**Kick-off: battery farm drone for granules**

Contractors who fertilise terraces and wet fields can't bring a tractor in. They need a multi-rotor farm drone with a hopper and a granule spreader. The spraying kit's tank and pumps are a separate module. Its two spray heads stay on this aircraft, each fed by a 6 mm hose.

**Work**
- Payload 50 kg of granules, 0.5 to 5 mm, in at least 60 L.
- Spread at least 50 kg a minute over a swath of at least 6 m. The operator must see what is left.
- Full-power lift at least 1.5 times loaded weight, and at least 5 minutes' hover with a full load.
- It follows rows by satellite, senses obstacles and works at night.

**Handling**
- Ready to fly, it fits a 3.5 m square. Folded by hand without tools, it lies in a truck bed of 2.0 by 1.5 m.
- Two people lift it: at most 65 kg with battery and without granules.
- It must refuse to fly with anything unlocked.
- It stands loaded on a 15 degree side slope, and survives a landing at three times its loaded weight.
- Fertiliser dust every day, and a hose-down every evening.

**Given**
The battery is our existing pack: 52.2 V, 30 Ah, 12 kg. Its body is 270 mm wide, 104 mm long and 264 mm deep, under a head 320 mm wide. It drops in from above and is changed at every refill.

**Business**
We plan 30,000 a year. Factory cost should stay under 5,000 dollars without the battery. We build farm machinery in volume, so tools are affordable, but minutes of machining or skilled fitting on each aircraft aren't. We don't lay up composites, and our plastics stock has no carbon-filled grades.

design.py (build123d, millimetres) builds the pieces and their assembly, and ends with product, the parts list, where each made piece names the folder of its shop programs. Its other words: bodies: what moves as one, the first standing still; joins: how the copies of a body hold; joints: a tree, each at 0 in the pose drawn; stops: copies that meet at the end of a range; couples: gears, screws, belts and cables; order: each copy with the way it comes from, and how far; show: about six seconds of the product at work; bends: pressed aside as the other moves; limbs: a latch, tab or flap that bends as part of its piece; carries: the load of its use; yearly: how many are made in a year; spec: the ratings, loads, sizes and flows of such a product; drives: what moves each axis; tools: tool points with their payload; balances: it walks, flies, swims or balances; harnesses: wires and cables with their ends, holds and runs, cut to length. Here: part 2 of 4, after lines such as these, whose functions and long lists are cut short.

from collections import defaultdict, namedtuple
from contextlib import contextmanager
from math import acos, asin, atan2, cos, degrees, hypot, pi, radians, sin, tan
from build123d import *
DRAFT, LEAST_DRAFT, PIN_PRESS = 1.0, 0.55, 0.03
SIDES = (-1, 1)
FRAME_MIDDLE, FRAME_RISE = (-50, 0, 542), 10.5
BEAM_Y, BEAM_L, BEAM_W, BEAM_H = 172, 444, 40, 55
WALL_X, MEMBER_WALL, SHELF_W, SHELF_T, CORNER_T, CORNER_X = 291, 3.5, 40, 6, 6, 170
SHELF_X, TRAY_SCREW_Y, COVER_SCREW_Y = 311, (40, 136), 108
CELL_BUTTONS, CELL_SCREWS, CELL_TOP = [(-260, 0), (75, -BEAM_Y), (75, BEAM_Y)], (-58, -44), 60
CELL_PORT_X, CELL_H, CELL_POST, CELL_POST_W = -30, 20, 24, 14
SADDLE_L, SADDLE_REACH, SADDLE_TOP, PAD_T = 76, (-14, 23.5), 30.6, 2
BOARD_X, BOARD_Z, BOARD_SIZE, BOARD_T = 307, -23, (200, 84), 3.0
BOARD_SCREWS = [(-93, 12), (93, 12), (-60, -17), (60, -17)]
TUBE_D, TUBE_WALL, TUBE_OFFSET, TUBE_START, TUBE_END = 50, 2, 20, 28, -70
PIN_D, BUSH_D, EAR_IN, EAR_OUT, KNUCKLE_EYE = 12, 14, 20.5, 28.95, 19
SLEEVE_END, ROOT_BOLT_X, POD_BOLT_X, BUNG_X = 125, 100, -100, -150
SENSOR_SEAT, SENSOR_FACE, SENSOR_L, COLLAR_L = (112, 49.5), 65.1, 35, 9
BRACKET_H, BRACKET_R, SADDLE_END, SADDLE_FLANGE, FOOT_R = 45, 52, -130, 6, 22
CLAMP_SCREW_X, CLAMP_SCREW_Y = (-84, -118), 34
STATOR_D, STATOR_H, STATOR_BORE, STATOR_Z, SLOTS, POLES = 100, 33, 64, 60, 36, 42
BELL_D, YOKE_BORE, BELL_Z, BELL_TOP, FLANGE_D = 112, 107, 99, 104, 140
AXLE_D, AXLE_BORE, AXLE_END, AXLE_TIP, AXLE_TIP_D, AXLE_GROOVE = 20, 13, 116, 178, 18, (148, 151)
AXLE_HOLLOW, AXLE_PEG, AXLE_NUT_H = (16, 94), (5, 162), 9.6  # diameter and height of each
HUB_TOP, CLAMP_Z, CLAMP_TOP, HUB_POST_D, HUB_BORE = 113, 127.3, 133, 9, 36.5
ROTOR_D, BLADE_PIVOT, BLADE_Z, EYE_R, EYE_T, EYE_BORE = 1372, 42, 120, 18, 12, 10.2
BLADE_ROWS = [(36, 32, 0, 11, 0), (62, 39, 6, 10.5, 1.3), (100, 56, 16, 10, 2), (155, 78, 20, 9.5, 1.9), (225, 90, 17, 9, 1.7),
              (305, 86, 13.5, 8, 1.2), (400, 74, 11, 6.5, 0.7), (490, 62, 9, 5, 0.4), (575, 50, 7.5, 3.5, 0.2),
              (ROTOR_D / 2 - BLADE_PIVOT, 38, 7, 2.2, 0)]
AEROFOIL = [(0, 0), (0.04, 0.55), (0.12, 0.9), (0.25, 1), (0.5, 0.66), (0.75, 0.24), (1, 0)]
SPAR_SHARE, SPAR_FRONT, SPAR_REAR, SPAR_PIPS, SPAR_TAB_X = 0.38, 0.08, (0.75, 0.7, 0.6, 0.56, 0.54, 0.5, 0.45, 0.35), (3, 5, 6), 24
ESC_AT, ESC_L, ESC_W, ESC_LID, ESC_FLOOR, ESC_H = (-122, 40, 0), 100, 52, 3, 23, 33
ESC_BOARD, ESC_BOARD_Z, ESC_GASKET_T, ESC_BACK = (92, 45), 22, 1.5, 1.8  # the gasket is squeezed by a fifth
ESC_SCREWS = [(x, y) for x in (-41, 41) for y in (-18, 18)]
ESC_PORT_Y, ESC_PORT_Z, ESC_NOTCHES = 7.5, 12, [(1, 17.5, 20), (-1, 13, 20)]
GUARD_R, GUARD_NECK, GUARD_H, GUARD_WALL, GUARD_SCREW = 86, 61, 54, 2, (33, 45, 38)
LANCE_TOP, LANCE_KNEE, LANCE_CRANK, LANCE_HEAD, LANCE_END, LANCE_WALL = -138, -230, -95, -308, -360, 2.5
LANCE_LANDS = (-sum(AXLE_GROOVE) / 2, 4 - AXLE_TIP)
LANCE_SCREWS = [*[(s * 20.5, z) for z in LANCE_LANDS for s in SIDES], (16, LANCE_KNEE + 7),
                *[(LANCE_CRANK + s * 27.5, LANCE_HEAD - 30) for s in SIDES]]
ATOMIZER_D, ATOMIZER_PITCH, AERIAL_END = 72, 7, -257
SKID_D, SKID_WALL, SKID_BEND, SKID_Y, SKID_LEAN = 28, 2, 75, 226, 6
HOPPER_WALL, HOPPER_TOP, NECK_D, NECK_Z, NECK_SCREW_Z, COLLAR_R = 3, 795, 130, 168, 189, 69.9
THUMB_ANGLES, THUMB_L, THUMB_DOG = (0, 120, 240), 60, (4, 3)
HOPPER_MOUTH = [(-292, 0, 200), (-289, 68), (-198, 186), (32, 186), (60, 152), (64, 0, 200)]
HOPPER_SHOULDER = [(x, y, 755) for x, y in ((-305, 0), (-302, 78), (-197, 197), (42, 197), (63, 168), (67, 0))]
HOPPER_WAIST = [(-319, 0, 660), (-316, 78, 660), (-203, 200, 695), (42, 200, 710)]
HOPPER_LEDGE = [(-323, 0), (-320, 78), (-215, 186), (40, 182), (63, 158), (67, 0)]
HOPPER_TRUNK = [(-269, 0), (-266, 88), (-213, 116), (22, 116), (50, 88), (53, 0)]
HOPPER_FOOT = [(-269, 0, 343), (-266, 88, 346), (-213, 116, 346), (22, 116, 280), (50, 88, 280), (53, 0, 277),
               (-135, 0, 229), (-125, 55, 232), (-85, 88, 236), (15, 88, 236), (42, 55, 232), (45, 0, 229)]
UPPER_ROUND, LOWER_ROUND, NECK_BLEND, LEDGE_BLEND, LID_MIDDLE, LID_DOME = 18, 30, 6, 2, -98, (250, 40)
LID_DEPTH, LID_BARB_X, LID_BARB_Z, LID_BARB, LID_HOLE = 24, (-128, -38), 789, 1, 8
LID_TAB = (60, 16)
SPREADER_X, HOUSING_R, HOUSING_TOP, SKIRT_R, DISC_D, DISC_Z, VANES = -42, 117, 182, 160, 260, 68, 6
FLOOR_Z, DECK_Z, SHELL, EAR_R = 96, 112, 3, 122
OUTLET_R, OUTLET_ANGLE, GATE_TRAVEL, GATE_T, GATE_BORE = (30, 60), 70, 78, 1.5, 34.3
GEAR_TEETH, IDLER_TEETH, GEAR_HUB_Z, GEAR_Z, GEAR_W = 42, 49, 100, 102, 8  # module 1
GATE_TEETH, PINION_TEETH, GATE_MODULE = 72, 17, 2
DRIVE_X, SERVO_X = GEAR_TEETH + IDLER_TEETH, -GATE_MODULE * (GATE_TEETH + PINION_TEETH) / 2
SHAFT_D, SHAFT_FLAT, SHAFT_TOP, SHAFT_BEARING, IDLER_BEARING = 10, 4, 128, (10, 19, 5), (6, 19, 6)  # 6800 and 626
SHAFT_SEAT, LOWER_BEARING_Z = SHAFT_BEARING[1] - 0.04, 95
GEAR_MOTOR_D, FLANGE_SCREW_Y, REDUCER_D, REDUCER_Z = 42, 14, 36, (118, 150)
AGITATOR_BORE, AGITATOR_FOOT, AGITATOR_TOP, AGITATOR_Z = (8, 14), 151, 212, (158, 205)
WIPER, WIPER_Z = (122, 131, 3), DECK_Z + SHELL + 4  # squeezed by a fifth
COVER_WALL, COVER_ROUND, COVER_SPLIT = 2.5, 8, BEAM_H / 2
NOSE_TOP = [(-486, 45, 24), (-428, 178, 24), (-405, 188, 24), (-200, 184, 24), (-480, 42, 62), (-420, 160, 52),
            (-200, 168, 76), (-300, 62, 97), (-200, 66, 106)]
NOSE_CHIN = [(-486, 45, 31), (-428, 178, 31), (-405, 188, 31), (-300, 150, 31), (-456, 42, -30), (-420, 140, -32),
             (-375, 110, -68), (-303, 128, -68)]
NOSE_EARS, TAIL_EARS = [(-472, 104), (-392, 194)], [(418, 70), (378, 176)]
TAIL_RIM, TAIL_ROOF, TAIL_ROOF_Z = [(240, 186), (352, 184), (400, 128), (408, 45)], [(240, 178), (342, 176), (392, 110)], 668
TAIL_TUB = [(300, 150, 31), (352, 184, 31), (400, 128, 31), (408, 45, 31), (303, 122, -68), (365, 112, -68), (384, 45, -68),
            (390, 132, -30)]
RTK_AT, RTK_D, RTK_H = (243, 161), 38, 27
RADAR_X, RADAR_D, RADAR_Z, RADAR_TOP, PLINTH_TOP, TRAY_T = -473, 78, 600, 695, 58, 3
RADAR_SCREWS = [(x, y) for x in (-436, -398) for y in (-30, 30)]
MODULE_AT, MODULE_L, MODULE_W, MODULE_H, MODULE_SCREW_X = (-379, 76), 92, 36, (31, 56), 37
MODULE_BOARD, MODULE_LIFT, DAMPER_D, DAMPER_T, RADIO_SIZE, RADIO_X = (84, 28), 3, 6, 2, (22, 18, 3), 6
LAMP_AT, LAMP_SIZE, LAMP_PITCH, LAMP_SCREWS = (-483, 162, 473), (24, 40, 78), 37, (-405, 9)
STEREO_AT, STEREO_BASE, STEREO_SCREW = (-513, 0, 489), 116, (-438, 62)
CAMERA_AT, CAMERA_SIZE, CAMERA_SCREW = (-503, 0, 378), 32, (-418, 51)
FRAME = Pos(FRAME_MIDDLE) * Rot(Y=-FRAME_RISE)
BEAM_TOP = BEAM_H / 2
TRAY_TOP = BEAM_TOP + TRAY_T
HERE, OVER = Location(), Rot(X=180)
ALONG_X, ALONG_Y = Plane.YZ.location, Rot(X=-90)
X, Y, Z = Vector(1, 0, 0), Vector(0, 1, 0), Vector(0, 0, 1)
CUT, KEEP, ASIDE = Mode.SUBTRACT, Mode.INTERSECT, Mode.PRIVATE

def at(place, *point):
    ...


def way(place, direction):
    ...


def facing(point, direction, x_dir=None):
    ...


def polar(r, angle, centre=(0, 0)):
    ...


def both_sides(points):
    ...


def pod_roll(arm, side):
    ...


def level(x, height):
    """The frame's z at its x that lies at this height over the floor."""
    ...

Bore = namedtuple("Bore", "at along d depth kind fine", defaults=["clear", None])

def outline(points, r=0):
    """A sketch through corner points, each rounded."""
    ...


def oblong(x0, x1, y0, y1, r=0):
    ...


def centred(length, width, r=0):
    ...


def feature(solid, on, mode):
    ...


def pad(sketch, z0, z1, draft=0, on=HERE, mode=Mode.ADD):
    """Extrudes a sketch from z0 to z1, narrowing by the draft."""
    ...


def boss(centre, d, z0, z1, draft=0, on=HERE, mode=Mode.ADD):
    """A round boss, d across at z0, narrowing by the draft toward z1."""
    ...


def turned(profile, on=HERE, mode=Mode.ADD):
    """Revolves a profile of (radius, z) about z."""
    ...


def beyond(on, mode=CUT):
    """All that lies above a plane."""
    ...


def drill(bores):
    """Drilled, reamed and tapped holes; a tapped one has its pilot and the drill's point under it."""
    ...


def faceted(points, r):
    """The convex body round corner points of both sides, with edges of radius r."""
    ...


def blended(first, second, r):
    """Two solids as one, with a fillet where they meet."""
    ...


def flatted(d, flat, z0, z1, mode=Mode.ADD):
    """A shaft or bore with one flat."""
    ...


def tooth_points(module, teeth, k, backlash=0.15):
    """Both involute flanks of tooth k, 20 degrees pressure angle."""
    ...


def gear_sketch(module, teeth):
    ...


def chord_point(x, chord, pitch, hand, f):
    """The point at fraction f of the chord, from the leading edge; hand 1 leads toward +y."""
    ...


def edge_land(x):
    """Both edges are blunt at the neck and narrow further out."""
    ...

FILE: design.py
def blade_section(x, chord, pitch, thick, arch, hand):
    land = edge_land(x)
    back = [chord_point(x, chord, pitch, hand, f) + Z * ((arch + 0.75 * (thick - land)) * h + land / 2) for f, h in AEROFOIL]
    belly = [chord_point(x, chord, pitch, hand, f) + Z * ((arch - 0.25 * (thick - land)) * h - land / 2) for f, h in reversed(AEROFOIL)]
    steps = [f for f, _ in AEROFOIL]
    return Wire([Edge.make_spline(back, parameters=steps), Edge.make_line(back[-1], belly[0]),
                 Edge.make_spline(belly, parameters=[1 - f for f in reversed(steps)]), Edge.make_line(belly[-1], back[0])])


def blade_loft(hand):
    return Solid.make_loft([blade_section(*row, hand) for row in BLADE_ROWS])


def spar_section(x, chord, pitch, thick, arch, rear, hand):
    land, back, belly = edge_land(x), [], []
    for f in (SPAR_FRONT, 0.25, rear):
        h = next(h0 + (h1 - h0) * (f - f0) / (f1 - f0) for (f0, h0), (f1, h1) in zip(AEROFOIL, AEROFOIL[1:]) if f <= f1)
        middle = chord_point(x, chord, pitch, hand, f) + Z * ((arch + 0.25 * (thick - land)) * h)
        half = Z * (SPAR_SHARE * (land + (thick - land) * h) / 2)
        back.append(middle + half)
        belly.insert(0, middle - half)
    return back + belly


def spar_sections(hand):
    return [spar_section(*row, rear, hand) for row, rear in zip(BLADE_ROWS, SPAR_REAR)]


def make_blade_spar(hand, flush=True):
    """The first shot of the blade. The solid section is moulded in two, so that it has no voids"""
    r, outside = EYE_R - 4, blade_loft(hand)
    with BuildPart() as spar:
        pad(outline([(-r, -r, r - 0.5), (38, -r, 2), (38, r, 2), (-r, r, r - 0.5)]), -1.5, 3)
        add(Solid.make_loft([Wire.make_polygon(points) for points in spar_sections(hand)], ruled=True))
        for f in SIDES:
            boss((0, 0), 15, 0, f * EYE_T / 2, DRAFT)
            pad(centred(6, 10), 0, f * 1.5, DRAFT, Pos(SPAR_TAB_X, hand * (5 - EYE_R), 0))  # the tab at which it is gated
            for x, chord, pitch, thick, arch in (BLADE_ROWS[k] for k in SPAR_PIPS):
                middle = chord_point(x, chord, pitch, hand, 0.27) + Z * (arch + 0.2 * thick)
                pip = pad(centred(20, 3, 1), 0, f * 7, 3, Pos(middle), ASIDE)
                add(pip & outside if flush else pip)
        boss((0, 0), EYE_BORE, -EYE_T, EYE_T, mode=CUT)
    return spar.part


def make_blade(hand, whole=False):
    """Hand 1 turns counter-clockwise, seen from above. The solid eye bears the blade's pull of 4.1 kN at 2150 rpm."""
    with BuildPart() as blade:
        for f in SIDES:
            pad(outline([(-EYE_R, -EYE_R, EYE_R - 0.5), (40, -EYE_R, 2), (40, EYE_R, 2), (-EYE_R, EYE_R, EYE_R - 0.5)]), 0, f * EYE_T / 2, DRAFT)
        add(blade_loft(hand))
        boss((0, 0), EYE_BORE, -EYE_T, EYE_T, mode=CUT)
        if not whole:
            add(make_blade_spar(hand, flush=False), mode=CUT)
    return blade.part


def guard_body(inset, mode):
    """The bulb round the bracket; its rims lean so that they draw sideways."""
    neck, top = GUARD_NECK - inset * 1.4, GUARD_H
    belly = [(neck, -top), (GUARD_R - inset, -22, 40 - inset), (GUARD_R - inset, 22, 40 - inset), (neck, top)]
    ends = [(neck - 6, top + 7.7), (0, top + 7.7), (0, -top - 7.7), (neck - 6, -top - 7.7)] if inset else [(0, top + 6), (0, -top - 6)]
    return turned([*belly, *ends], Rot(Z=-90), mode)


def make_pod_guard():
    x, y, z = GUARD_SCREW
    with BuildPart() as guard:
        guard_body(0, Mode.ADD)
        guard_body(GUARD_WALL, CUT)
        for f in SIDES:
            add(boss((x, f * z), 12.5, y, 90, -DRAFT, ALONG_Y, ASIDE) & guard_body(GUARD_WALL / 2, ASIDE))
            boss((x, f * z), 8.8, y + GUARD_WALL, 90, -DRAFT, ALONG_Y, CUT)
            boss((x, f * z), 4.5, y - 1, y + 3, on=ALONG_Y, mode=CUT)
        beyond(facing((0, 0.15, 0), -Y))
        pad(oblong(-120, -50, -28, 28, 6), 100, -1, DRAFT, ALONG_Y, CUT)  # speed controller's leads
        pad(outline([(-120, -1), (-57, -1), (-58, 33.5), (-120, 33.5)]), -60, 60, mode=CUT)  # bracket's neck
    return guard.part


def make_esc_case():
    """Finned cover and heat sink of a speed controller, notched for the grommet and the lamp lens."""
    roof = ESC_FLOOR + 2.5
    with BuildPart() as case:
        pad(centred(ESC_L, ESC_W, 5), ESC_LID, roof, DRAFT)
        pad(centred(ESC_L - 4.4, ESC_W - 4.4, 3), ESC_LID, ESC_FLOOR, 1.5, mode=CUT)
        for x in range(-42, 46, 6):
            half = 12.5 if min(abs(x - sx) for sx, _ in ESC_SCREWS) < 5.5 else 23
            pad(oblong(x - 1.2, x + 1.2, -half, half, 1), roof, ESC_H, 2.5)
        for s, half, top in ESC_NOTCHES:
            pad(oblong(s * 46, s * 54, -half, half), ESC_LID, top, DRAFT, mode=CUT)
        for centre in ESC_SCREWS:
            boss(centre, 6.5, ESC_FLOOR, ESC_BOARD_Z, 3)
            boss(centre, 3.6, ESC_BOARD_Z, roof + 1, 2, mode=CUT)
    return case.part


ESC_POST = ESC_BOARD_Z - 1.6
ESC_LID_BORES = [*[Bore((x, y, ESC_POST), -Z, 3, 8, "tap") for x, y in ESC_SCREWS],
                 *[Bore((x - ESC_AT[0], -SADDLE_FLANGE, CLAMP_SCREW_Y - ESC_AT[1]), -Y, 5, 9, "tap") for x in CLAMP_SCREW_X]]


def make_esc_lid(cast=False):
    """Back of a speed controller: posts for the board, and two lugs that the saddle's screws go into."""
    with BuildPart() as lid:
        pad(centred(ESC_L, ESC_W, 5), ESC_BACK, 0, 2)
        for x in CLAMP_SCREW_X:
            pad(oblong(x - ESC_AT[0] - 7, x - ESC_AT[0] + 7, -SADDLE_FLANGE - 6.8, -SADDLE_FLANGE, 1), 0, -11, LEAST_DRAFT)
        for centre in ESC_SCREWS:
            boss(centre, 7, ESC_BACK, ESC_POST, 1.2)
        if not cast:
            drill(ESC_LID_BORES)
    return lid.part


def make_gasket(plan, thickness, holes, window=None):
    with BuildPart() as gasket:
        pad(outline(plan), 0, thickness)
        for x, y, d in holes:
            boss((x, y), d, 0, thickness, mode=CUT)
        if window:
            pad(outline(window), 0, thickness, mode=CUT)
    return gasket.part


ESC_GASKET = (both_sides([(s * ESC_L / 2, ESC_W / 2, 5) for s in SIDES]), ESC_GASKET_T, [(*p, 7.2) for p in ESC_SCREWS])


def make_esc_grommet():
    """The end cap that seals the leads; their ring lugs are pushed through it one by one."""
    (_, half, top), end = ESC_NOTCHES[0], ESC_L / 2
    with BuildPart() as grommet:
        pad(outline([(-half - 0.1, ESC_LID), (half + 0.1, ESC_LID), (half - 0.2, top + 0.1), (0.2 - half, top + 0.1)]), end, end - 2.8, on=ALONG_X)
        pad(oblong(-22, 22, 1.5, 24, 3), end, end + 2, 3, ALONG_X)
        pad(oblong(-18, 18, ESC_PORT_Z - 9, ESC_PORT_Z + 9, 7), end + 2, end + 5, 20, ALONG_X)
        for s in SIDES:
            boss((s * ESC_PORT_Y, ESC_PORT_Z), 11.9, end + 6, end - 4, DRAFT, ALONG_X, CUT)
    return grommet.part


LENS_SEAT = Pos(-ESC_L / 2, 0, ESC_LID) * Rot(Y=DRAFT) * ALONG_X


def make_esc_lens():
    with BuildPart() as lens:
        pad(oblong(-20, 20, 0, 21.5, 4), 0, -7, 5)
        pad(oblong(-18, 18, 2, 19.5, 2), 0, -5, 5, mode=CUT)
    return lens.part


def lance_body(inset, mode):
    """Stem, crank and head of a lance."""
    knee, head = Vector(0, 0, LANCE_KNEE), Vector(LANCE_CRANK, 0, LANCE_HEAD)
    i, seam = inset, Rot(Z=180)
    stem = turned([(0, LANCE_TOP + 1.5 - i), (18 - i, LANCE_TOP - i), (18 - i, -188), (14.5 - i, -198), (14.5 - i, LANCE_KNEE - 6),
                   (8 - i / 2, LANCE_KNEE - 14 + i), (0, LANCE_KNEE - 15 + i)], seam, ASIDE)
    crank = boss((0, 0), 27 - 2 * i, -3, (head - knee).length, on=facing(knee, head - knee, Y.cross(head - knee)), mode=ASIDE)
    cup = turned([(0, LANCE_HEAD + 24 - i), (15 - i / 2, LANCE_HEAD + 22 - i), (25 - i, LANCE_HEAD + 10 - i / 2), (25 - i, LANCE_END + i),
                  (0, LANCE_END - 2 + i)], Pos(LANCE_CRANK, 0, 0) * seam, ASIDE)
    return feature(stem + crank + cup, HERE, mode)


def make_lance_half(side):
    """Side 1 takes the screws' heads. Both grip the axle on two lands, with a peg in its cross hole, and the atomizer's motor."""
    across = facing((0, 0, 0), Y * side, X)
    with BuildPart() as half:
        lance_body(0, Mode.ADD)
        for x, z in LANCE_SCREWS:
            boss((x, -side * z), 8, 0, 4 if side > 0 else 9, DRAFT, across)
        lance_body(LANCE_WALL, CUT)
        for z, r in zip(LANCE_LANDS, (AXLE_TIP_D / 2 - 1, AXLE_TIP_D / 2)):
            turned([(r, z + 1.3), (16.5, z + 1.8), (16.5, z - 1.8), (r, z - 1.3)])
        boss((0, side * AXLE_PEG[1]), AXLE_PEG[0] + 0.05, 16.5, AXLE_BORE / 2 + 0.3, LEAST_DRAFT, across)
        beyond(facing((0, side * 0.1, 0), Y * -side))
        boss((0, 0), AXLE_TIP_D, LANCE_TOP - 5, LANCE_TOP + 5, mode=CUT)
        boss((LANCE_CRANK, 0), 36, LANCE_END - 5, LANCE_END + 5, mode=CUT)
        for x, z in LANCE_SCREWS:
            boss((x, -side * z), 3.2 if side > 0 else 2.3, -1, 10, on=across, mode=CUT)
            if side > 0:
                boss((x, -z), 5.8, 4, 20, -DRAFT, across, CUT)
    return half.part


def make_atomizer_disc():
    r = ATOMIZER_D / 2
    with BuildPart() as disc:
        turned([(0, 0), (r, 0), (r - 0.1, 2), (5.6, 2, 0.6), (5.4, ATOMIZER_PITCH), (0, ATOMIZER_PITCH)])
        with PolarLocations(0, 30):
            pad(oblong(r - 6, r - 1, -0.9, 0.9), 2, 4.8, 3)
        with PolarLocations(0, 4):
            boss((11, 0), 5, 3, -1, DRAFT, mode=CUT)
        flatted(6.05, 2.53, -1, 10, CUT)
    return disc.part


# ---------------------------------------------------------------- hopper and spreader

LEDGE_DRAFT = 0.012


def hopper_body(inset):
    """Upper bin, trunk, mouth and neck. The bin's underside lies along the beams, on the load cells."""
    def over_cells(x, y):
        lift = CELL_TOP + UPPER_ROUND + abs(y) * LEDGE_DRAFT - BEAM_Y * LEDGE_DRAFT * (x + 318) / 328
        return x, y, FRAME_MIDDLE[2] + (x - FRAME_MIDDLE[0]) * tan(radians(FRAME_RISE)) + lift / cos(radians(FRAME_RISE))

    bin_ = faceted([*HOPPER_SHOULDER, *HOPPER_WAIST, *[over_cells(*p) for p in HOPPER_LEDGE]], UPPER_ROUND - inset)
    trunk = faceted([*[(x, y, 680) for x, y in HOPPER_TRUNK], *HOPPER_FOOT], LOWER_ROUND - inset)
    mouth = pad(mouth_sketch(inset), 740, HOPPER_TOP + 40 + inset, mode=ASIDE)
    neck = boss((SPREADER_X, 0), NECK_D - 2 * inset, NECK_Z - 40 - inset, 240, mode=ASIDE)
    return blended(blended(bin_, mouth, NECK_BLEND + inset), blended(trunk, neck, NECK_BLEND + inset), LEDGE_BLEND + inset)


def mouth_sketch(inset):
    rim = outline(both_sides(HOPPER_MOUTH), 24)
    return Face(rim.outer_wire().offset_2d(-inset)) if inset else rim


SPREADER, THUMB_WAYS = Pos(SPREADER_X, 0, 0), [Rot(Z=angle) * Pos(0, 0, NECK_SCREW_Z) * ALONG_X for angle in THUMB_ANGLES]
HOPPER_BORES = [*[Bore(at(SPREADER * p, 0, 0, NECK_D / 2), way(p, -Z), THUMB_DOG[0] + 0.3, 7) for p in THUMB_WAYS],
                *[Bore((x, s * HOPPER_MOUTH[2][1], LID_BARB_Z + 0.4 - LID_HOLE / 2), Y * -s, LID_HOLE, 7) for s in SIDES for x in LID_BARB_X]]


def make_hopper():
    with BuildPart() as hopper:
        add(hopper_body(0))
        add(hopper_body(HOPPER_WALL), mode=CUT)
        pad(centred(900, 900), NECK_Z, HOPPER_TOP, mode=KEEP)
        drill(HOPPER_BORES)
    return hopper.part


def make_hopper_lid():
    """A domed plug. Its barbs slope both ways, so that a pull on either tab cams them out of the mouth's side wall."""
    (d, h), wall, floor = LID_DOME, 2.2, HOPPER_TOP - LID_DEPTH
    middle, mouth = Pos(LID_MIDDLE, 0, floor), HOPPER_MOUTH[2][1] - HOPPER_WALL
    with BuildPart() as lid:
        pad(mouth_sketch(-3), HOPPER_TOP, HOPPER_TOP + wall)
        pad(mouth_sketch(HOPPER_WALL + 0.3), HOPPER_TOP, floor, 3)
        for s in SIDES:
            pad(centred(LID_TAB[0], 2 * LID_TAB[1], 8), HOPPER_TOP, HOPPER_TOP + wall, DRAFT, Pos(sum(LID_BARB_X) / 2, s * HOPPER_MOUTH[2][1], 0))
            barb = [(-1.5, -8), (LID_BARB, -LID_BARB - 0.6), (LID_BARB, -LID_BARB), (-1.5, 1.5)]
            for x in LID_BARB_X:
                pad(outline([(s * (mouth + y), LID_BARB_Z + z) for y, z in barb]), x - 1.5, x + 1.5, on=ALONG_X)
        pad(mouth_sketch(HOPPER_WALL + 0.2 + wall), HOPPER_TOP + wall, floor + wall, 3, mode=CUT)
        turned([(0, 1), (d / 2 + 8, 1), (45, h + wall, 180), (0, h + wall)], middle)
        turned([(0, -1.4), (d / 2 + 7.5, -1.4), (44.5, h, 178), (0, h)], middle, CUT)
    return lid.part


def saddle_plan(inset=0):
    return oblong(inset - SADDLE_L / 2, SADDLE_L / 2 - inset, SADDLE_REACH[0] + inset, SADDLE_REACH[1] - inset, 5 - inset)


def make_hopper_saddle():
    """Spreads the hopper's weight on a load cell; its edge keeps the trunk from sliding."""
    foot, under, wall = CELL_H + 1.5, SADDLE_TOP - 2.6, 2.2
    with BuildPart() as saddle:
        pad(saddle_plan(), foot, SADDLE_TOP, DRAFT)
        room = pad(saddle_plan(wall), foot, under, DRAFT, mode=ASIDE)
        ribs = [pad(oblong(-45, 45, CELL_POST_W / 2 + 0.1, CELL_POST_W / 2 + 0.1 + wall), under + 0.5, foot - 0.5, DRAFT, Rot(Z=angle), ASIDE)
                for angle in (0, 90, 180, 270)]
        add(room - ribs, mode=CUT)
        pad(centred(CELL_POST_W + 2, CELL_POST_W + 2), CELL_POST, under)
        boss((0, 0), 11.6, SADDLE_TOP, CELL_POST + 3, DRAFT, mode=CUT)
        boss((0, 0), 6.5, CELL_POST, CELL_POST + 3, mode=CUT)
    return saddle.part


def make_saddle_pad():
    with BuildPart() as rubber:
        pad(saddle_plan(1), 0, PAD_T)
        boss((0, 0), 12, 0, PAD_T, mode=CUT)
    return rubber.part


def outlet(grow=0):
    """One of the two openings that the grain falls through, about +x."""
    inner, outer, half = OUTLET_R[0] - grow, OUTLET_R[1] + grow, OUTLET_ANGLE / 2
    edge = [(*polar(inner, half + degrees(grow / inner)), 3 + grow), (*polar(outer, half + degrees(grow / outer)), 3 + grow)]
    return both_sides([(inner + 1, 0, 20), *edge, (*polar(outer + 1, half / 3), 40)])


HOUSING_EARS = [polar(EAR_R, a) for a in (45, 135, 225, 315)]
IDLER_X, IDLER_PIN_Z, IDLER_BEARING_Z, SERVO_SCREW_Y, SERVO_FOOT = DRIVE_X / 2, 93.5, GEAR_Z + 1, 25, 130


def make_spreader_base(cast=False):
    """Gear case, chutes and the skirt over the disc."""
    top, seat = FLOOR_Z + SHELL, SHAFT_SEAT / 2
    with BuildPart() as base:
        turned([(8, 93), (12.4, 93), (12.5, FLOOR_Z), (HOUSING_R, FLOOR_Z), (SKIRT_R - 3, 84), (SKIRT_R, 84), (SKIRT_R - 0.2, 86.4), (HOUSING_R + 0.3, top),
                (HOUSING_R, DECK_Z), (HOUSING_R - 2.4, DECK_Z), (HOUSING_R - 2.7, top), (12.5, top), (12.4, 100), (seat + 0.4, 100),
                (seat - 0.3 * cast, 99.6 - 0.3 * cast), (seat - 0.35 * cast, LOWER_BEARING_Z), (8.1, LOWER_BEARING_Z)])
        for angle in (90, 270):
            pad(outline(outlet(2.4)), top, DECK_Z, DRAFT, Rot(Z=angle))
            pad(outline(outlet()), DECK_Z + 1, FLOOR_Z - 1, DRAFT, Rot(Z=angle), CUT)
        boss((DRIVE_X, 0), 19, FLOOR_Z, 93, DRAFT)  # room for the motor gear's screw
        boss((DRIVE_X, 0), 14, top, 95.6, DRAFT, mode=CUT)
        boss((IDLER_X, 0), 11, FLOOR_Z, 91.5, DRAFT)
        boss((IDLER_X, 0), 10, top, IDLER_BEARING_Z, DRAFT)
        boss((IDLER_X, 0), IDLER_BEARING[0], IDLER_PIN_Z, IDLER_BEARING_Z, mode=CUT)
        for centre in HOUSING_EARS:
            boss(polar(EAR_R, degrees(atan2(centre[1], centre[0]))), 7.6, FLOOR_Z, DECK_Z, LEAST_DRAFT)
            boss(centre, 2.8, top, DECK_Z, mode=CUT)
    return base.part


def make_spreader_deck(cast=False):
    """Lid of the gear case: it carries the gate, the upper bearing, the agitator's gearbox, the motor and the servo."""
    top, seat, over_idler = DECK_Z + SHELL, SHAFT_SEAT / 2, IDLER_BEARING_Z + IDLER_BEARING[2] + 0.1
    with BuildPart() as deck:
        boss((0, 0), 2 * HOUSING_R, DECK_Z, top)
        for centre in HOUSING_EARS:
            boss(centre, 13, DECK_Z, top)
            boss(centre, 3.9, DECK_Z, top, mode=CUT)
        boss((0, 0), GATE_BORE - 0.3, top, REDUCER_Z[0], LEAST_DRAFT)
        turned([(0, DECK_Z), (seat + 0.4, DECK_Z), (seat - 0.3 * cast, DECK_Z + 0.4 + 0.3 * cast), (seat - 0.36 * cast, REDUCER_Z[0]), (0, REDUCER_Z[0])], mode=CUT)
        boss((IDLER_X, 0), 10, DECK_Z, over_idler, DRAFT)
        boss((SERVO_X, 0), 16, DECK_Z, DECK_Z - 2.5, DRAFT)  # room for the pinion's screw
        boss((SERVO_X, 0), 11, top, DECK_Z, DRAFT, mode=CUT)
        for s in SIDES:
            pad(outline(outlet()), DECK_Z, top, on=Rot(Z=s * 90), mode=CUT)
            boss((SERVO_X, s * SERVO_SCREW_Y), 7, top, SERVO_FOOT, DRAFT)
            boss((SERVO_X, s * SERVO_SCREW_Y), 2.3, top, SERVO_FOOT, mode=CUT)
            for x in (0, DRIVE_X):
                boss((x, s * FLANGE_SCREW_Y), 3.4, DECK_Z, REDUCER_Z[0], mode=CUT)
        boss((DRIVE_X, 0), 20.1, DECK_Z, top, mode=CUT)
        boss((IDLER_X, 0), IDLER_BEARING[0] + 0.05, over_idler, top - 1.2, mode=CUT)  # blind, as grain lies over it
    return deck.part


PORT_ANGLE, PORT_RISE, PORT_D, DRAIN_H = 28, 35, 16, 2.5
CABLE_PORT = Rot(Z=PORT_ANGLE) * Pos(HOUSING_R + 0.4, 0, DECK_Z + SHELL) * Rot(Y=-LEAST_DRAFT) * Pos(0, 0, PORT_RISE) * ALONG_X
HOUSING_BORES = [*[Bore(at(p, 0, 0, COLLAR_R), way(p, -Z), 8, 7) for p in THUMB_WAYS], Bore(CABLE_PORT.position, way(CABLE_PORT, -Z), PORT_D + 0.25, 7)]


def make_spreader_housing(cast=False):
    """Collar on the hopper's neck, throat down to the gate, and the ring that hides motor and servo."""
    foot, neck, roof = DECK_Z + SHELL, NECK_D / 2 + 0.5, HOUSING_TOP - SHELL
    with BuildPart() as housing:
        turned([(HOUSING_R, foot), (HOUSING_R - 1, HOUSING_TOP, 5), (neck + 4.5, HOUSING_TOP), (neck + 4.3, 196), (neck + 0.8, 196),
                (neck + 0.3, 195), (neck, NECK_Z - 0.3), (neck - 2.9, NECK_Z - 0.3), (neck - 3.5, WIPER_Z), (neck - 0.8, WIPER_Z), (neck, NECK_Z - SHELL),
                (neck + 2.9, NECK_Z - SHELL), (neck + 3.1, roof), (HOUSING_R - 3.7, roof, 2), (HOUSING_R - 2.7, foot)])
        for centre in HOUSING_EARS:
            boss(centre, 13, foot, foot + SHELL, DRAFT)
            boss(centre, 3.9, foot, foot + SHELL, mode=CUT)
        with PolarLocations(0, 6):
            pad(oblong(HOUSING_R - 2.4, HOUSING_R + 2, -1.4, 1.4), foot, HOUSING_TOP - 12, LEAST_DRAFT)
        pad(oblong(HOUSING_R - 2.8, HOUSING_R + 0.4, -12, 12), foot, foot + PORT_RISE + 14, LEAST_DRAFT, Rot(Z=PORT_ANGLE))
        for angle in (90, 270):  # dust and wash water run out of the ring
            pad(oblong(HOUSING_R - 6, HOUSING_R + 3, -10, 10), foot, foot + DRAIN_H, 2, Rot(Z=angle), CUT)
        if not cast:
            drill(HOUSING_BORES)
    return housing.part


def make_spreader_disc():
    with BuildPart() as disc:
        turned([(0, DISC_Z), (DISC_D / 2, DISC_Z), (DISC_D / 2 - 0.1, DISC_Z + SHELL), (8.2, DISC_Z + SHELL, 1), (7.8, 91), (6.4, 92.5), (6.3, 95), (0, 95)])
        with PolarLocations(0, VANES):
            pad(oblong(22, DISC_D / 2 - 2, -1.4, 1.4, 1), DISC_Z + SHELL, 87, DRAFT)
        flatted(SHAFT_D + 0.1, SHAFT_FLAT + 0.05, DISC_Z, 95, CUT)
    return disc.part


def make_drive_gear():
    top = GEAR_Z + GEAR_W
    with BuildPart() as gear:
        pad(gear_sketch(1, GEAR_TEETH), GEAR_Z, top)
        boss((0, 0), 13.2, GEAR_HUB_Z, GEAR_Z)
        for angle in range(30, 390, 60):
            boss(polar(12.5, angle), 9, GEAR_Z, top, mode=CUT)
        flatted(SHAFT_D + 0.06, SHAFT_FLAT + 0.03, GEAR_HUB_Z, top, CUT)
    return gear.part


IDLER_BORES = [Bore((0, 0, GEAR_Z + GEAR_W), -Z, IDLER_BEARING[1], GEAR_W + 2, "press")]


def make_idler_gear(pressed=False):
    top = GEAR_Z + GEAR_W
    with BuildPart() as gear:
        pad(gear_sketch(1, IDLER_TEETH), GEAR_Z, top)
        for centre, d in [((0, 0), IDLER_BEARING[1] - 0.6), *[(polar(16.5, 360 * k / 7), 8) for k in range(7)]]:
            boss(centre, d, GEAR_Z, top, mode=CUT)
        if not pressed:
            drill(IDLER_BORES)
    return gear.part


PINION_Z = (DECK_Z + SHELL + 0.2, DECK_Z + SHELL + 4.4)


def make_gate_pinion():
    with BuildPart() as pinion:
        pad(gear_sketch(GATE_MODULE, PINION_TEETH), *PINION_Z)
        flatted(6.06, 2.53, *PINION_Z, CUT)
    return pinion.part


def gate_rim():
    """Teeth over the gate's travel, and a plain rim elsewhere."""
    first, count, rim = GATE_TEETH // 2 - 18, 21, OUTLET_R[1] + 6
    teeth = [p for k in range(first, first + count) for flank in tooth_points(GATE_MODULE, GATE_TEETH, k + 0.5) for p in flank[::2]]
    start, step = 360 * (first + count + 1) / GATE_TEETH, 360 * (GATE_TEETH - count - 2) / GATE_TEETH / 4
    plain = [(*polar(rim / cos(radians(step / 2)), start + (k + 0.5) * step), rim - 1) for k in range(4)]
    return [*teeth, polar(rim, start), *plain, polar(rim, start + 4 * step)]


def gate_windows():
    return [[(*polar(hypot(x, y), degrees(atan2(y, x)) + a - GATE_TRAVEL), r) for x, y, r in outlet()] for a in (90, 270)]


def make_gate():
    with BuildPart() as gate:
        pad(outline(gate_rim()), 0, GATE_T)
        for window in gate_windows():
            pad(outline(window), 0, GATE_T, mode=CUT)
        boss((0, 0), GATE_BORE, 0, GATE_T, mode=CUT)
    return gate.part


SHAFT_PROFILE = [(0, 55), (3.2, 55), (4, 55.8), (4, DISC_Z + 0.5), (SHAFT_D / 2, DISC_Z + 1.5), (SHAFT_D / 2, GEAR_Z + GEAR_W), (6.3, GEAR_Z + GEAR_W),
                 (6.3, DECK_Z), (SHAFT_D / 2, DECK_Z), (SHAFT_D / 2, SHAFT_TOP - 1), (SHAFT_D / 2 - 0.6, SHAFT_TOP), (0, SHAFT_TOP)]
SHAFT_FLATS = [(DISC_Z + 0.5, GEAR_Z + GEAR_W), (REDUCER_Z[0], SHAFT_TOP)]


def make_spreader_shaft():
    with BuildPart() as shaft:
        turned(SHAFT_PROFILE)
        for low, high in SHAFT_FLATS:
            pad(oblong(SHAFT_FLAT, 9, -9, 9), low, high, mode=CUT)
    return shaft.part


AGITATOR_PROFILE = [(0, AGITATOR_FOOT), (6, AGITATOR_FOOT), (6, AGITATOR_FOOT + 17), (4, AGITATOR_FOOT + 23), (4, AGITATOR_TOP - 1),
                    (3, AGITATOR_TOP), (0, AGITATOR_TOP)]
AGITATOR_WAYS = [Vector(polar(1, angle)) for angle in (45, 135)]
AGITATOR_BORES = [Bore(along * -6 + Z * z, along, 4, 15, "press") for z, along in zip(AGITATOR_Z, AGITATOR_WAYS)]


def make_agitator_post():
    """The lower rod pins it to the gearbox's shaft; the upper one breaks bridges over the hopper's neck."""
    d, depth = AGITATOR_BORE
    with BuildPart() as post:
        turned(AGITATOR_PROFILE)
        boss((0, 0), d + 0.05, AGITATOR_FOOT, AGITATOR_FOOT + depth, mode=CUT)
        drill(AGITATOR_BORES)
    return post.part


# ---------------------------------------------------------------- nose and tail

TRAY_HOLES = [*[(-SHELF_X, y, 4.5) for y in (*TRAY_SCREW_Y, COVER_SCREW_Y)], (*STEREO_SCREW, 3.4), (*CAMERA_SCREW, 3.4),
              *[(LAMP_SCREWS[0], LAMP_AT[1] + s * LAMP_SCREWS[1], 3.4) for s in SIDES],
              *[(MODULE_AT[0] + s * MODULE_SCREW_X, MODULE_AT[1], DAMPER_D) for s in SIDES]]
TRAY_RIBS = [(27, -388, 56), (50, -408, 54), (123, -376, 45)]  # they carry the overhang from the shelf


def make_nose_tray():
    """Shelf for the sensors and modules, with a plinth for the radar and a rail out to each lamp."""
    with BuildPart() as tray:
        plan = [(-356, 18), (-293, 18), (-293, 146), (-366, 146), (-384, 177), (-413, 177), (-413, 134), (-447, 84)]
        pad(outline(both_sides(plan), 4), BEAM_TOP, TRAY_TOP, DRAFT)
        pad(oblong(-445, -386, -44, 44, 7), TRAY_TOP, PLINTH_TOP, 2)
        pad(oblong(-442, -389, -41, 41, 4), BEAM_TOP, PLINTH_TOP - TRAY_T, 2, mode=CUT)
        for s in SIDES:
            pad(oblong(-394, -374, s * 98, s * 152, 4), TRAY_TOP, 46, 2)
            pad(oblong(-391, -377, s * 101, s * 149, 1.5), BEAM_TOP, 43, 2, mode=CUT)
            pad(hexagon(7), 46, 44.5, 2, Pos(-384, s * 108, 0), CUT)
            for y, d in ((108, 4), (143, 7)):
                boss((-384, s * y), d, 46, 43, 2, mode=CUT)
            for y, end, top in TRAY_RIBS:
                pad(oblong(end, -297, s * y - 1.3, s * y + 1.3), TRAY_TOP, top, LEAST_DRAFT)
            pad(oblong(MODULE_AT[0] - 30, MODULE_AT[0] + 30, s * (MODULE_AT[1] - 12), s * (MODULE_AT[1] + 12), 3), BEAM_TOP, TRAY_TOP, DRAFT, mode=CUT)
            for x, y, d in TRAY_HOLES:
                boss((x, s * y), d, BEAM_TOP, TRAY_TOP, mode=CUT)
        for centre, d in [((-410, 0), 22), *[(p, 4.5) for p in RADAR_SCREWS]]:
            boss(centre, d, PLINTH_TOP - TRAY_T, PLINTH_TOP, mode=CUT)
    return tray.part


MODULE_BORES = [Bore((s * MODULE_SCREW_X, 0, 1.6), Z, 3, 9, "tap") for s in SIDES]
MODULE_ROOF = Pos(0, 0, sum(MODULE_H) / 2) * Rot(Y=-degrees(atan2(MODULE_H[1] - MODULE_H[0], MODULE_L)))


def make_module_case(cast=False):
    """Finned case of the flight or the radio module; its sloping roof shows in a slot of the nose cover."""
    with BuildPart() as fins:
        for x in range(-35, 42, 7):
            pad(outline([(x + 1, -12.5), (x + 4, -12.5), (x + 0.5, 0), (x + 4, 12.5), (x + 1, 12.5), (x - 2.5, 0)], 0.9),
                at(MODULE_ROOF, x, 0, 0).Z - 1.4, at(MODULE_ROOF, x, 0, 0).Z + 9, 2)
        beyond(MODULE_ROOF * Pos(0, 0, 6))
    with BuildPart() as case:
        pad(centred(MODULE_L, MODULE_W, 6), 0, 70, DRAFT)
        beyond(MODULE_ROOF * Pos(0, 0, 2))
        add(pad(centred(MODULE_L - 5.4, MODULE_W - 5.4, 4), 62, 28, LEAST_DRAFT, mode=ASIDE) & beyond(MODULE_ROOF, ASIDE), mode=CUT)  # leaves a rim
        room = pad(centred(MODULE_L - 4.4, MODULE_W - 4.4, 4), 0, 70, DRAFT, mode=ASIDE) - beyond(MODULE_ROOF * Pos(0, 0, -3), ASIDE)
        posts = [boss((s * MODULE_SCREW_X, 0), 6, 1.6, 70, -LEAST_DRAFT, mode=ASIDE) for s in SIDES]
        heat_rib = pad(centred(21.2, 6.2, 1.6), 70, 2.6 + RADIO_SIZE[2], LEAST_DRAFT, Pos(RADIO_X, 0, 0), ASIDE)
        add(room - posts - heat_rib, mode=CUT)
        add(fins.part)
        if not cast:
            drill(MODULE_BORES)
    return case.part


# Case and board lie on it: it seals the module and keeps the frame's buzz from it.
MODULE_GASKET = (both_sides([(s * MODULE_L / 2, MODULE_W / 2, 6) for s in SIDES]), MODULE_LIFT + 1, [(s * MODULE_SCREW_X, 0, 4.2) for s in SIDES],
                 both_sides([(s * 28, 10, 3) for s in SIDES]))


TAIL_TOP = [*[(x, y, COVER_SPLIT - 4) for x, y in TAIL_RIM], *[(x, y, level(x, TAIL_ROOF_Z - COVER_ROUND)) for x, y in TAIL_ROOF]]

def gate_spot(points, face):
    """Where a cover is gated, on its seam; the other half is relieved there."""
    return (TAIL_EARS[0][0] + 8, face * TAIL_EARS[0][1]) if points[0][0] > 0 else (points[0][0] - COVER_ROUND, face * 20)


def cover_shell(points, face, ears):
    """The half of a cover above (1) or below (-1) the seam, with its screw ears."""
    add(faceted(points, COVER_ROUND))
    for centre in both_sides(ears):
        boss(centre, 16, COVER_SPLIT, COVER_SPLIT + face * COVER_WALL, DRAFT)
        if face > 0:
            boss(centre, 6.5, COVER_SPLIT, COVER_SPLIT + 9, DRAFT)
    add(faceted(points, COVER_ROUND - COVER_WALL), mode=CUT)
    beyond(facing((0, 0, COVER_SPLIT), Z * -face))
    boss(gate_spot(points, -face), 10, COVER_SPLIT, COVER_SPLIT + face * 0.2, mode=CUT)
    for centre in both_sides(ears):
        boss(centre, 2.3 if face > 0 else 3.3, COVER_SPLIT, COVER_SPLIT + face * (9 if face > 0 else COVER_WALL), mode=CUT)


def screw_wells(points, end, floor):
    for s in SIDES:
        centre = (end * SHELF_X, s * COVER_SCREW_Y)
        add(boss(centre, 14, floor, 130, -DRAFT, mode=ASIDE) & faceted(points, COVER_ROUND - COVER_WALL / 2))
        boss(centre, 9.5, floor + COVER_WALL, 130, -DRAFT, mode=CUT)
        boss(centre, 4.5, floor - 1, floor + 4, mode=CUT)


def make_nose_cover():
    radar = at(FRAME.inverse(), RADAR_X, 0, 548)
    with BuildPart() as cover:
        cover_shell(NOSE_TOP, 1, NOSE_EARS)
        screw_wells(NOSE_TOP, -1, TRAY_TOP)
        pad(outline(both_sides([(-290, 92, 10), (-246, 152, 10), (-246, 230, 3), (-150, 230, 3)])), 20, 130, DRAFT, mode=CUT)  # hopper
        boss((radar.X, 0), 108, 50, 130, -DRAFT, mode=CUT)
        for s in SIDES:
            pad(centred(MODULE_L + 8, MODULE_W + 2, 6), 50, 130, DRAFT, Pos(MODULE_AT[0] + 1, s * MODULE_AT[1], 0), CUT)
            pad(oblong(-350, -200, s * 150, s * 230, 3), 20, 54, DRAFT, mode=CUT)  # arm root
            pad(oblong(-470, -414, s * (LAMP_AT[1] - 22), s * (LAMP_AT[1] + 22), 3), 20, 55, DRAFT, mode=CUT)
            pad(oblong(-510, -460, s * (STEREO_BASE / 2 - 14), s * (STEREO_BASE / 2 + 15), 3), 20, 50, DRAFT, mode=CUT)
    return cover.part


def make_chin_cover():
    with BuildPart() as cover:
        cover_shell(NOSE_CHIN, -1, NOSE_EARS)
        pad(oblong(-362, -250, -230, 230), 40, -35, DRAFT, mode=CUT)  # frame and arm cables
        pad(oblong(-484, -422, -34, 48, 8), 20, -90, DRAFT, mode=CUT)  # camera
        for s in SIDES:
            pad(oblong(-475, -414, s * (LAMP_AT[1] - 23), s * (LAMP_AT[1] + 23), 3), 40, -30, DRAFT, mode=CUT)
    return cover.part


def make_tail_cover():
    with BuildPart() as cover:
        cover_shell(TAIL_TOP, 1, TAIL_EARS)
        screw_wells(TAIL_TOP, 1, COVER_SPLIT)
        pad(outline(both_sides([(292, 50, 4), (272, 56, 4), (272, 230, 4), (200, 230, 4)])), 20, 130, DRAFT, mode=CUT)  # battery
        for s in SIDES:
            pad(oblong(200, 338, s * 146, s * 230, 3), 20, 47, DRAFT, mode=CUT)  # arm root
            stud = at(FRAME.inverse(), RTK_AT[0], s * RTK_AT[1], TAIL_ROOF_Z - COVER_WALL / 2)
            boss((stud.X, stud.Y), 13, 55, 90, mode=CUT)
    return cover.part


TUB_FLOOR, DOWN_RADAR_X, DOWN_RADAR_SCREW = TAIL_TUB[4][2] - COVER_ROUND, 342, 34


def make_tail_tub():
    with BuildPart() as cover:
        cover_shell(TAIL_TUB, -1, TAIL_EARS)
        pad(outline(both_sides([(350, 160), (366, 185), (366, 230), (250, 230)])), 40, -44, DRAFT, mode=CUT)  # frame and arm cables
        pad(oblong(280, 305, -26, 38, 3), -40, -60, DRAFT, mode=CUT)  # plugs of spreader and battery
        for y, d in ((-DOWN_RADAR_SCREW, 3.4), (0, 18), (DOWN_RADAR_SCREW, 3.4)):
            boss((DOWN_RADAR_X, y), d, TUB_FLOOR - 1, TUB_FLOOR + 4, mode=CUT)
    return cover.part


# Boards, all: screw holes, plugs, outlets and feeds.
MAIN_BOARD_HOLES = [(y, z - BOARD_Z) for y, z in BOARD_SCREWS]
MODULE_BOARD_HOLES, MODULE_PLUG_X = [(s * MODULE_SCREW_X, 0) for s in SIDES], -15
OUTLET_X, NOSE_OUTLETS, POWER_OUTLETS = 74, (32, 18), (-12, -26)
NOSE_FEEDS, POWER_FEEDS = ([(s * x, y, 8) for s in SIDES for y in ys] for x, ys in ((70, (-34, -14)), (72, (8, 28))))
POST_BUSH, POST_WASHER = (6.4, 12, BOARD_T + 0.2), (6.4, 14, 1.5)  # the bush takes the screw's force, not the laminate
BATTERY_HOLES = [(s * 16, 13, POST_BUSH[1] + 0.1) for s in SIDES]
BATTERY_POSTS = [(x, BOARD_Z + y) for x, y, _ in BATTERY_HOLES]
BUS, MOTOR_BUS, LAMP_PINS = ["FEED", "GND", "CANH", "CANL"], ["MCANH", "MCANL"], ["FEED", "LAMP_RETURN"]
COMMANDS = [f"PWM{k}" for k in range(1, 9)]
FLIGHT_PINS, RADIO_PINS = ["GND", *MOTOR_BUS, *BUS[2:], "TX", "RX", "LAMP", "VOLTS", *COMMANDS], ["GND", "TX", "RX"]
# The last pin of these takes the cables' screens.
ARM_PINS = [[*MOTOR_BUS, upper, *MOTOR_BUS, lower, "GND"] for upper, lower in zip(COMMANDS[::2], COMMANDS[1::2])]
TRUNK_PINS = [[*MOTOR_BUS, *COMMANDS[4::2], "GND"], [*BUS[2:], *COMMANDS[5::2], "GND"]]
# Each FEED pin has a fuse of its own, from one of the rails.
Socket = namedtuple("Socket", "x y pins fuse rail back", defaults=[0, "+12V", False])
NOSE_SOCKETS = {"J4": Socket(-50, 24, ARM_PINS[0]), "J5": Socket(50, 24, ARM_PINS[1]), "J6": Socket(-46, -18, BUS, 1), "J7": Socket(46, -18, BUS, 1),
                "J8": Socket(46, -32, TRUNK_PINS[0]), "J9": Socket(-46, -32, TRUNK_PINS[1]),
                "J20": Socket(-24, 34, ["FLIGHT_FEED", *FLIGHT_PINS]), "J21": Socket(24, 34, ["RADIO_FEED", *RADIO_PINS]),
                "J22": Socket(0, 20, BUS, 1), "J23": Socket(0, 34, BUS, 1.5), "J24": Socket(14, 4, BUS, 1), "J25": Socket(-14, 4, BUS, 1, "LAMP_12V"),
                "J26": Socket(-86, 2, LAMP_PINS, 1.5, "LAMP_12V"), "J27": Socket(86, 2, LAMP_PINS, 1.5, "LAMP_12V")}
POWER_SOCKETS = {"J4": Socket(-48, -18, ARM_PINS[2] + BUS, 2, "VBAT"), "J5": Socket(48, -18, ARM_PINS[3] + BUS, 2, "VBAT"),
                 "J8": Socket(-46, 26, TRUNK_PINS[0]), "J9": Socket(46, 26, TRUNK_PINS[1]),
                 "J20": Socket(-20, 34, BUS, 1), "J21": Socket(20, 34, BUS, 1), "J22": Socket(-16, -8, BUS, 1),
                 "J23": Socket(10, -23, BUS, 1.5, back=True), "J25": Socket(-10, -23, MOTOR_BUS, back=True)}


def socket_nets(end, ref):
    return [f"{ref}_FEED" if net == "FEED" else net for net in (NOSE_SOCKETS if end < 0 else POWER_SOCKETS)[ref].pins]


def make_board(size, thickness, holes, feeds=()):
    with BuildPart() as board:
        with BuildSketch():
            RectangleRounded(*size, 3)
            with Locations(*holes):
                Circle(1.6, mode=CUT)
            for x, y, d in feeds:
                with Locations((x, y)):
                    Circle(d / 2, mode=CUT)
        extrude(amount=thickness)
    return board.part


# ---------------------------------------------------------------- bought units and standard parts

def make_ring(bore, outside, width):
    with BuildPart() as ring:
        with BuildSketch():
            Circle(outside / 2)
            Circle(bore / 2, mode=CUT)
        extrude(amount=width)
    return ring.part


def hexagon(across):
    return outline([polar(across / 2 / cos(pi / 6), a) for a in range(0, 360, 60)])


# Head diameter, head height and key of cap, button and tapping screws; key, body and full height of lock nuts.
HEADS = {"ISO4762": {3: (5.5, 3, 2.5), 4: (7, 4, 3), 5: (8.5, 5, 4), 6: (10, 6, 5)},
         "ISO7380": {3: (5.7, 1.65, 2), 4: (7.6, 2.2, 2.5), 6: (10.5, 3.3, 4)},
         "TAPPING": {2.9: (5.5, 2.4, 2), 3.5: (6.6, 2.9, 2.5)}}
NUTS = {5: (8, 4.7, 6.2), 6: (10, 5.2, 7), 8: (13, 6.8, 9.2)}


def make_screw(standard, d, length):
    head, high, key = HEADS[standard][d]
    tip = [(0.1 * d, -length), (d / 2, 0.8 * d - length)] if standard == "TAPPING" else [(0.38 * d, -length), (d / 2, 0.12 * d - length)]
    crown = [(head / 2, high, 0.1 * d)] if standard == "ISO4762" else [(head / 2, 0.3 * high), (0.33 * head, high, 0.3 * d)]
    with BuildPart() as screw:
        turned([(0, -length), *tip, (d / 2, 0), (head / 2, 0), *crown, (0, high)])
        pad(hexagon(key), 0.45 * high, high, mode=CUT)
    return screw.part


def make_set_screw(d, length):
    with BuildPart() as screw:
        turned([(0, -length), (0.4 * d, -length), (d / 2, 0.1 * d - length), (d / 2, 0), (0, 0)])
        pad(hexagon(d / 2), -d / 2, 0, mode=CUT)
    return screw.part


def make_lock_nut(d):
    key, body, high = NUTS[d]
    with BuildPart() as nut:
        pad(hexagon(key), 0, body)
        boss((0, 0), 0.94 * key, body, high, 20)
        boss((0, 0), d, 0, high, mode=CUT)
    return nut.part


def make_dowel(d, length):
    with BuildPart() as dowel:
        Cylinder(d / 2, length, align=(Align.CENTER, Align.CENTER, Align.MIN))
        chamfer(dowel.edges().filter_by(GeomType.CIRCLE), d / 10)
    return dowel.part


def make_blade_bolt():
    shoulder = HUB_TOP - CLAMP_TOP
    with BuildPart() as bolt:
        turned([(0, 4), (8, 4, 1.5), (8, 0), (4.99, 0), (4.99, shoulder), (4, shoulder), (4, shoulder - 9.4), (3.4, shoulder - 10), (0, shoulder - 10)])
        pad(hexagon(5), 0.5, 4, mode=CUT)
    return bolt.part


def make_hub_cap():
    """Keeps rain and wash water out of an upper rotor's hub; its bead grips where the clamp's bore widens."""
    r = HUB_BORE / 2 - (CLAMP_TOP - HUB_TOP) * tan(radians(DRAFT))
    with BuildPart() as cap:
        turned([(0, 2), (20, 2, 1), (20, 0), (r - 0.1, 0), (r - 0.1, -3), (r + 0.25, -5), (r - 0.3, -8), (r - 2.4, -8), (r - 2.4, 0), (0, 0)])
    return cap.part


def make_threaded_insert():
    with BuildPart() as insert:
        turned([(3, -4.1), (3.75, -4.1), (4.04, -3.5), (4.04, 0), (5, 0), (5, 3), (3, 3)])
    return insert.part


def make_thumb_screw():
    """Its plain point lies in a hole of the hopper's neck, and its knob stands clear of hopper and housing."""
    d, length = THUMB_DOG
    with BuildPart() as screw:
        turned([(0, -THUMB_L), (d / 2 - 0.6, -THUMB_L), (d / 2, 0.6 - THUMB_L), (d / 2, length - THUMB_L), (3, length - THUMB_L), (3, 0), (0, 0)])
        pad(outline([polar(9.5 if k % 2 else 7.5, 22.5 * k) for k in range(16)], 0.8), 0, 12)
    return screw.part


def make_axle_nut():
    """Slotted body, and the collar that holds the nylon insert."""
    with BuildPart() as nut:
        turned([(AXLE_D / 2, 0), (13, 0), (16, 1.7), (16, 6.6), (13.5, 6.6), (13.5, AXLE_NUT_H, 1), (AXLE_D / 2, AXLE_NUT_H)])
        with PolarLocations(16, 4):
            Box(4, 4, 14, mode=CUT)
    return nut.part


def make_hinge_bush():
    bore, seat = PIN_D / 2 + 0.02, BUSH_D / 2 + 0.02
    with BuildPart() as bush:
        turned([(bore, -8), (seat - 0.4, -8), (seat, -7.5), (seat, 0), (10, 0), (10, 1), (bore, 1)])
    return bush.part


def make_arm_tube(arm, side):
    with BuildPart() as tube:
        with BuildSketch(Plane.YZ.offset(TUBE_START)):
            Circle(TUBE_D / 2)
            Circle(TUBE_D / 2 - TUBE_WALL, mode=CUT)
        extrude(amount=arm.length + TUBE_END - TUBE_START)
        boss((ROOT_BOLT_X, 0), 5.3, -30, 30, mode=CUT)
        boss((SENSOR_SEAT[0], 0), 8.5, 0, 30, on=ALONG_Y, mode=CUT)  # latch sensor, where the lift doesn't stress the wall
        boss((arm.length + POD_BOLT_X, 0), 5.3, -30, 30, on=Rot(X=pod_roll(arm, side)), mode=CUT)
    return tube.part


def make_stator():
    top = STATOR_Z + STATOR_H
    with BuildPart() as stator:
        turned([(STATOR_BORE / 2, STATOR_Z), (37, STATOR_Z), (37, STATOR_Z - 4, 2), (47.5, STATOR_Z - 4, 2), (47.5, STATOR_Z), (STATOR_D / 2, STATOR_Z),
                (STATOR_D / 2, top), (47.5, top), (47.5, top + 4, 2), (37, top + 4, 2), (37, top), (STATOR_BORE / 2, top)], Rot(Z=180 / SLOTS))
        with PolarLocations(0, SLOTS, 180 / SLOTS):
            pad(oblong(36.5, 52, -0.7, 0.7), STATOR_Z - 5, top + 5, mode=CUT)
    return stator.part


def make_magnet_ring():
    with BuildPart() as ring:
        turned([(YOKE_BORE / 2, STATOR_Z - 3), (BELL_D / 2, STATOR_Z - 3), (BELL_D / 2, BELL_Z), (YOKE_BORE / 2, BELL_Z)])
        with PolarLocations(0, POLES, 180 / POLES):
            pad(oblong(STATOR_D / 2 + 0.6, YOKE_BORE / 2 + 0.5, -3, 3), STATOR_Z, STATOR_Z + STATOR_H)
    return ring.part


def make_aerial():
    with BuildPart() as aerial:
        turned([(AXLE_TIP_D / 2, LANCE_TOP), (15, LANCE_TOP), (12, -149), (10.5, -180), (7, AERIAL_END, 3), (0, AERIAL_END), (0, -AXLE_TIP),
                (AXLE_TIP_D / 2, -AXLE_TIP), (AXLE_TIP_D / 2, -AXLE_GROOVE[1]), (AXLE_TIP_D / 2 - 0.5, -AXLE_GROOVE[1]), (AXLE_TIP_D / 2, -AXLE_GROOVE[0])])
    return aerial.part


ATOMIZER_SOCKET = (6, 12, LANCE_HEAD - 12)
ATOMIZER_INLET = facing((4, 0, LANCE_HEAD + 3), (-LANCE_CRANK, 0, LANCE_KNEE - LANCE_HEAD))


def make_atomizer_motor():
    """Sealed motor with its driver; liquid runs from the nipple through a duct onto the discs."""
    with BuildPart() as motor:
        turned([(3.1, LANCE_END - 3), (17.95, LANCE_END - 3), (17.95, LANCE_END + 2.6), (22.5, LANCE_END + 2.6), (22.5, LANCE_HEAD - 14), (8, LANCE_HEAD - 14),
                (7, LANCE_HEAD), (0, LANCE_HEAD), (0, LANCE_END + 20), (3.1, LANCE_END + 20)])
        boss((0, 0), 13, -8, 2, on=ATOMIZER_INLET)
        pad(centred(10, 4.6), -2, 0, on=Pos(ATOMIZER_SOCKET))
        duct = [at(ATOMIZER_INLET, 0, 0, 3), Vector(0, 0, LANCE_HEAD - 2), Vector(0, 0, LANCE_HEAD - 18),
                Vector(11, 0, LANCE_END + 20), Vector(11, 0, LANCE_END - 4)]
        for a, b in zip(duct, duct[1:]):
            boss((0, 0), 4, -1, (b - a).length + 1, on=facing(a, b - a), mode=CUT)
    return motor.part


ATOMIZER_FOOT = LANCE_END - 5 - 2 * ATOMIZER_PITCH


def make_atomizer_shaft():
    with BuildPart() as shaft:
        boss((0, 0), 6, LANCE_END - 5, LANCE_END + 19.9)
        boss((0, 0), 10, LANCE_END - 5, LANCE_END - 3.1)
        flatted(6, 2.5, ATOMIZER_FOOT + 0.3, LANCE_END - 5)
        boss((0, 0), 3, ATOMIZER_FOOT, ATOMIZER_FOOT + 10, mode=CUT)
    return shaft.part


def make_gear_motor():
    foot, r = DECK_Z + SHELL, GEAR_MOTOR_D / 2
    with BuildPart() as motor:
        turned([(5.1, DECK_Z + 1), (10, DECK_Z + 1), (10, foot), (r, foot), (r, foot + 62, 2), (0, foot + 62), (0, foot + 15), (5.1, foot + 15)])
        for s in SIDES:
            boss((0, s * FLANGE_SCREW_Y), 3, foot, foot + 7, mode=CUT)
    return motor.part


def make_reducer_case():
    """Its pilot holds the shaft's upper bearing, and its rim keeps the gate down."""
    (low, high), r = REDUCER_Z, REDUCER_D / 2
    with BuildPart() as case:
        turned([(8.05, low - 1), (SHAFT_SEAT / 2 - 0.03, low - 1), (SHAFT_SEAT / 2 - 0.03, low), (r, low), (r, high - 5), (10, high), (4.05, high),
                (4.05, high - 3), (8.05, high - 3)])
        for s in SIDES:
            boss((0, s * FLANGE_SCREW_Y), 3, low, low + 8, mode=CUT)
    return case.part


def make_reducer_input():
    with BuildPart() as sun:
        boss((0, 0), 16, REDUCER_Z[0] + 0.5, SHAFT_TOP + 3)
        flatted(SHAFT_D + 0.04, SHAFT_FLAT + 0.02, REDUCER_Z[0], SHAFT_TOP + 0.2, CUT)
    return sun.part


def make_reducer_output():
    with BuildPart() as carrier:
        boss((0, 0), 16, SHAFT_TOP + 3.1, REDUCER_Z[1] - 3)
        boss((0, 0), AGITATOR_BORE[0], REDUCER_Z[1] - 4, REDUCER_Z[1] + AGITATOR_BORE[1])
        drill([AGITATOR_BORES[0]._replace(kind="clear")])
    return carrier.part


def make_gear_motor_shaft():
    with BuildPart() as shaft:
        flatted(SHAFT_D, SHAFT_FLAT, GEAR_HUB_Z + 0.3, GEAR_Z + GEAR_W)
        boss((0, 0), SHAFT_D, GEAR_Z + GEAR_W, DECK_Z + SHELL + 14.9)
        boss((0, 0), 4, GEAR_HUB_Z, GEAR_HUB_Z + 9, mode=CUT)
    return shaft.part


def make_gate_servo():
    with BuildPart() as servo:
        pad(centred(20, 40, 2), PINION_Z[1] + 2, PINION_Z[1] + 41)
        pad(centred(18, 58, 2), SERVO_FOOT, SERVO_FOOT + 2.5)
        boss((0, 0), 6.2, PINION_Z[1], PINION_Z[1] + 12, mode=CUT)
        for s in SIDES:
            boss((0, s * SERVO_SCREW_Y), 3.3, SERVO_FOOT, SERVO_FOOT + 3, mode=CUT)
    return servo.part


def make_servo_shaft():
    with BuildPart() as shaft:
        flatted(6, 2.5, PINION_Z[0] + 0.3, PINION_Z[1])
        boss((0, 0), 9, PINION_Z[1], PINION_Z[1] + 1.9)
        boss((0, 0), 6, PINION_Z[1], PINION_Z[1] + 11.9)
        boss((0, 0), 3, PINION_Z[0], PINION_Z[0] + 9, mode=CUT)
    return shaft.part


def make_panel_socket():
    with BuildPart() as socket:
        turned([(0, -18), (6.5, -18), (6.5, -9), (PORT_D / 2, -9), (PORT_D / 2, 0), (10.5, 0), (10.5, 2.5), (8.5, 2.5), (8.5, 12), (7, 12), (7, 11), (0, 11)])
    return socket.part


def make_latch_sensor():
    """It rides on the arm and sees the lever's web only when the arm is home and the lever shut; no signal means unlocked."""
    with BuildPart() as sensor:
        turned([(0, 0), (3.4, 0), (4, 0.6), (4, SENSOR_L - 3), (3.3, SENSOR_L - 3), (3.3, SENSOR_L), (0, SENSOR_L)])
    return sensor.part


COUPLING_AT = (22, 110)


def make_hose_coupling():
    """The end of a lance's hose, parked on the leg while the spray tank is out."""
    with BuildPart() as coupling:
        boss((0, 0), SKID_D + 4, -6, 6)
        boss((COUPLING_AT[0], 0), 13, -18, 18)
        boss((COUPLING_AT[0], 0), 4, -18, 18, mode=CUT)
        boss((0, 0), SKID_D, -6, 6, mode=CUT)
        beyond(facing((-6, 0, 0), -X))
    return coupling.part


def make_wall_grommet():
    half = MEMBER_WALL / 2
    with BuildPart() as grommet:
        turned(both_sides([(7.3, half + 2.5), (14, half + 2.5, 2), (14, half), (11, half)]))
    return grommet.part
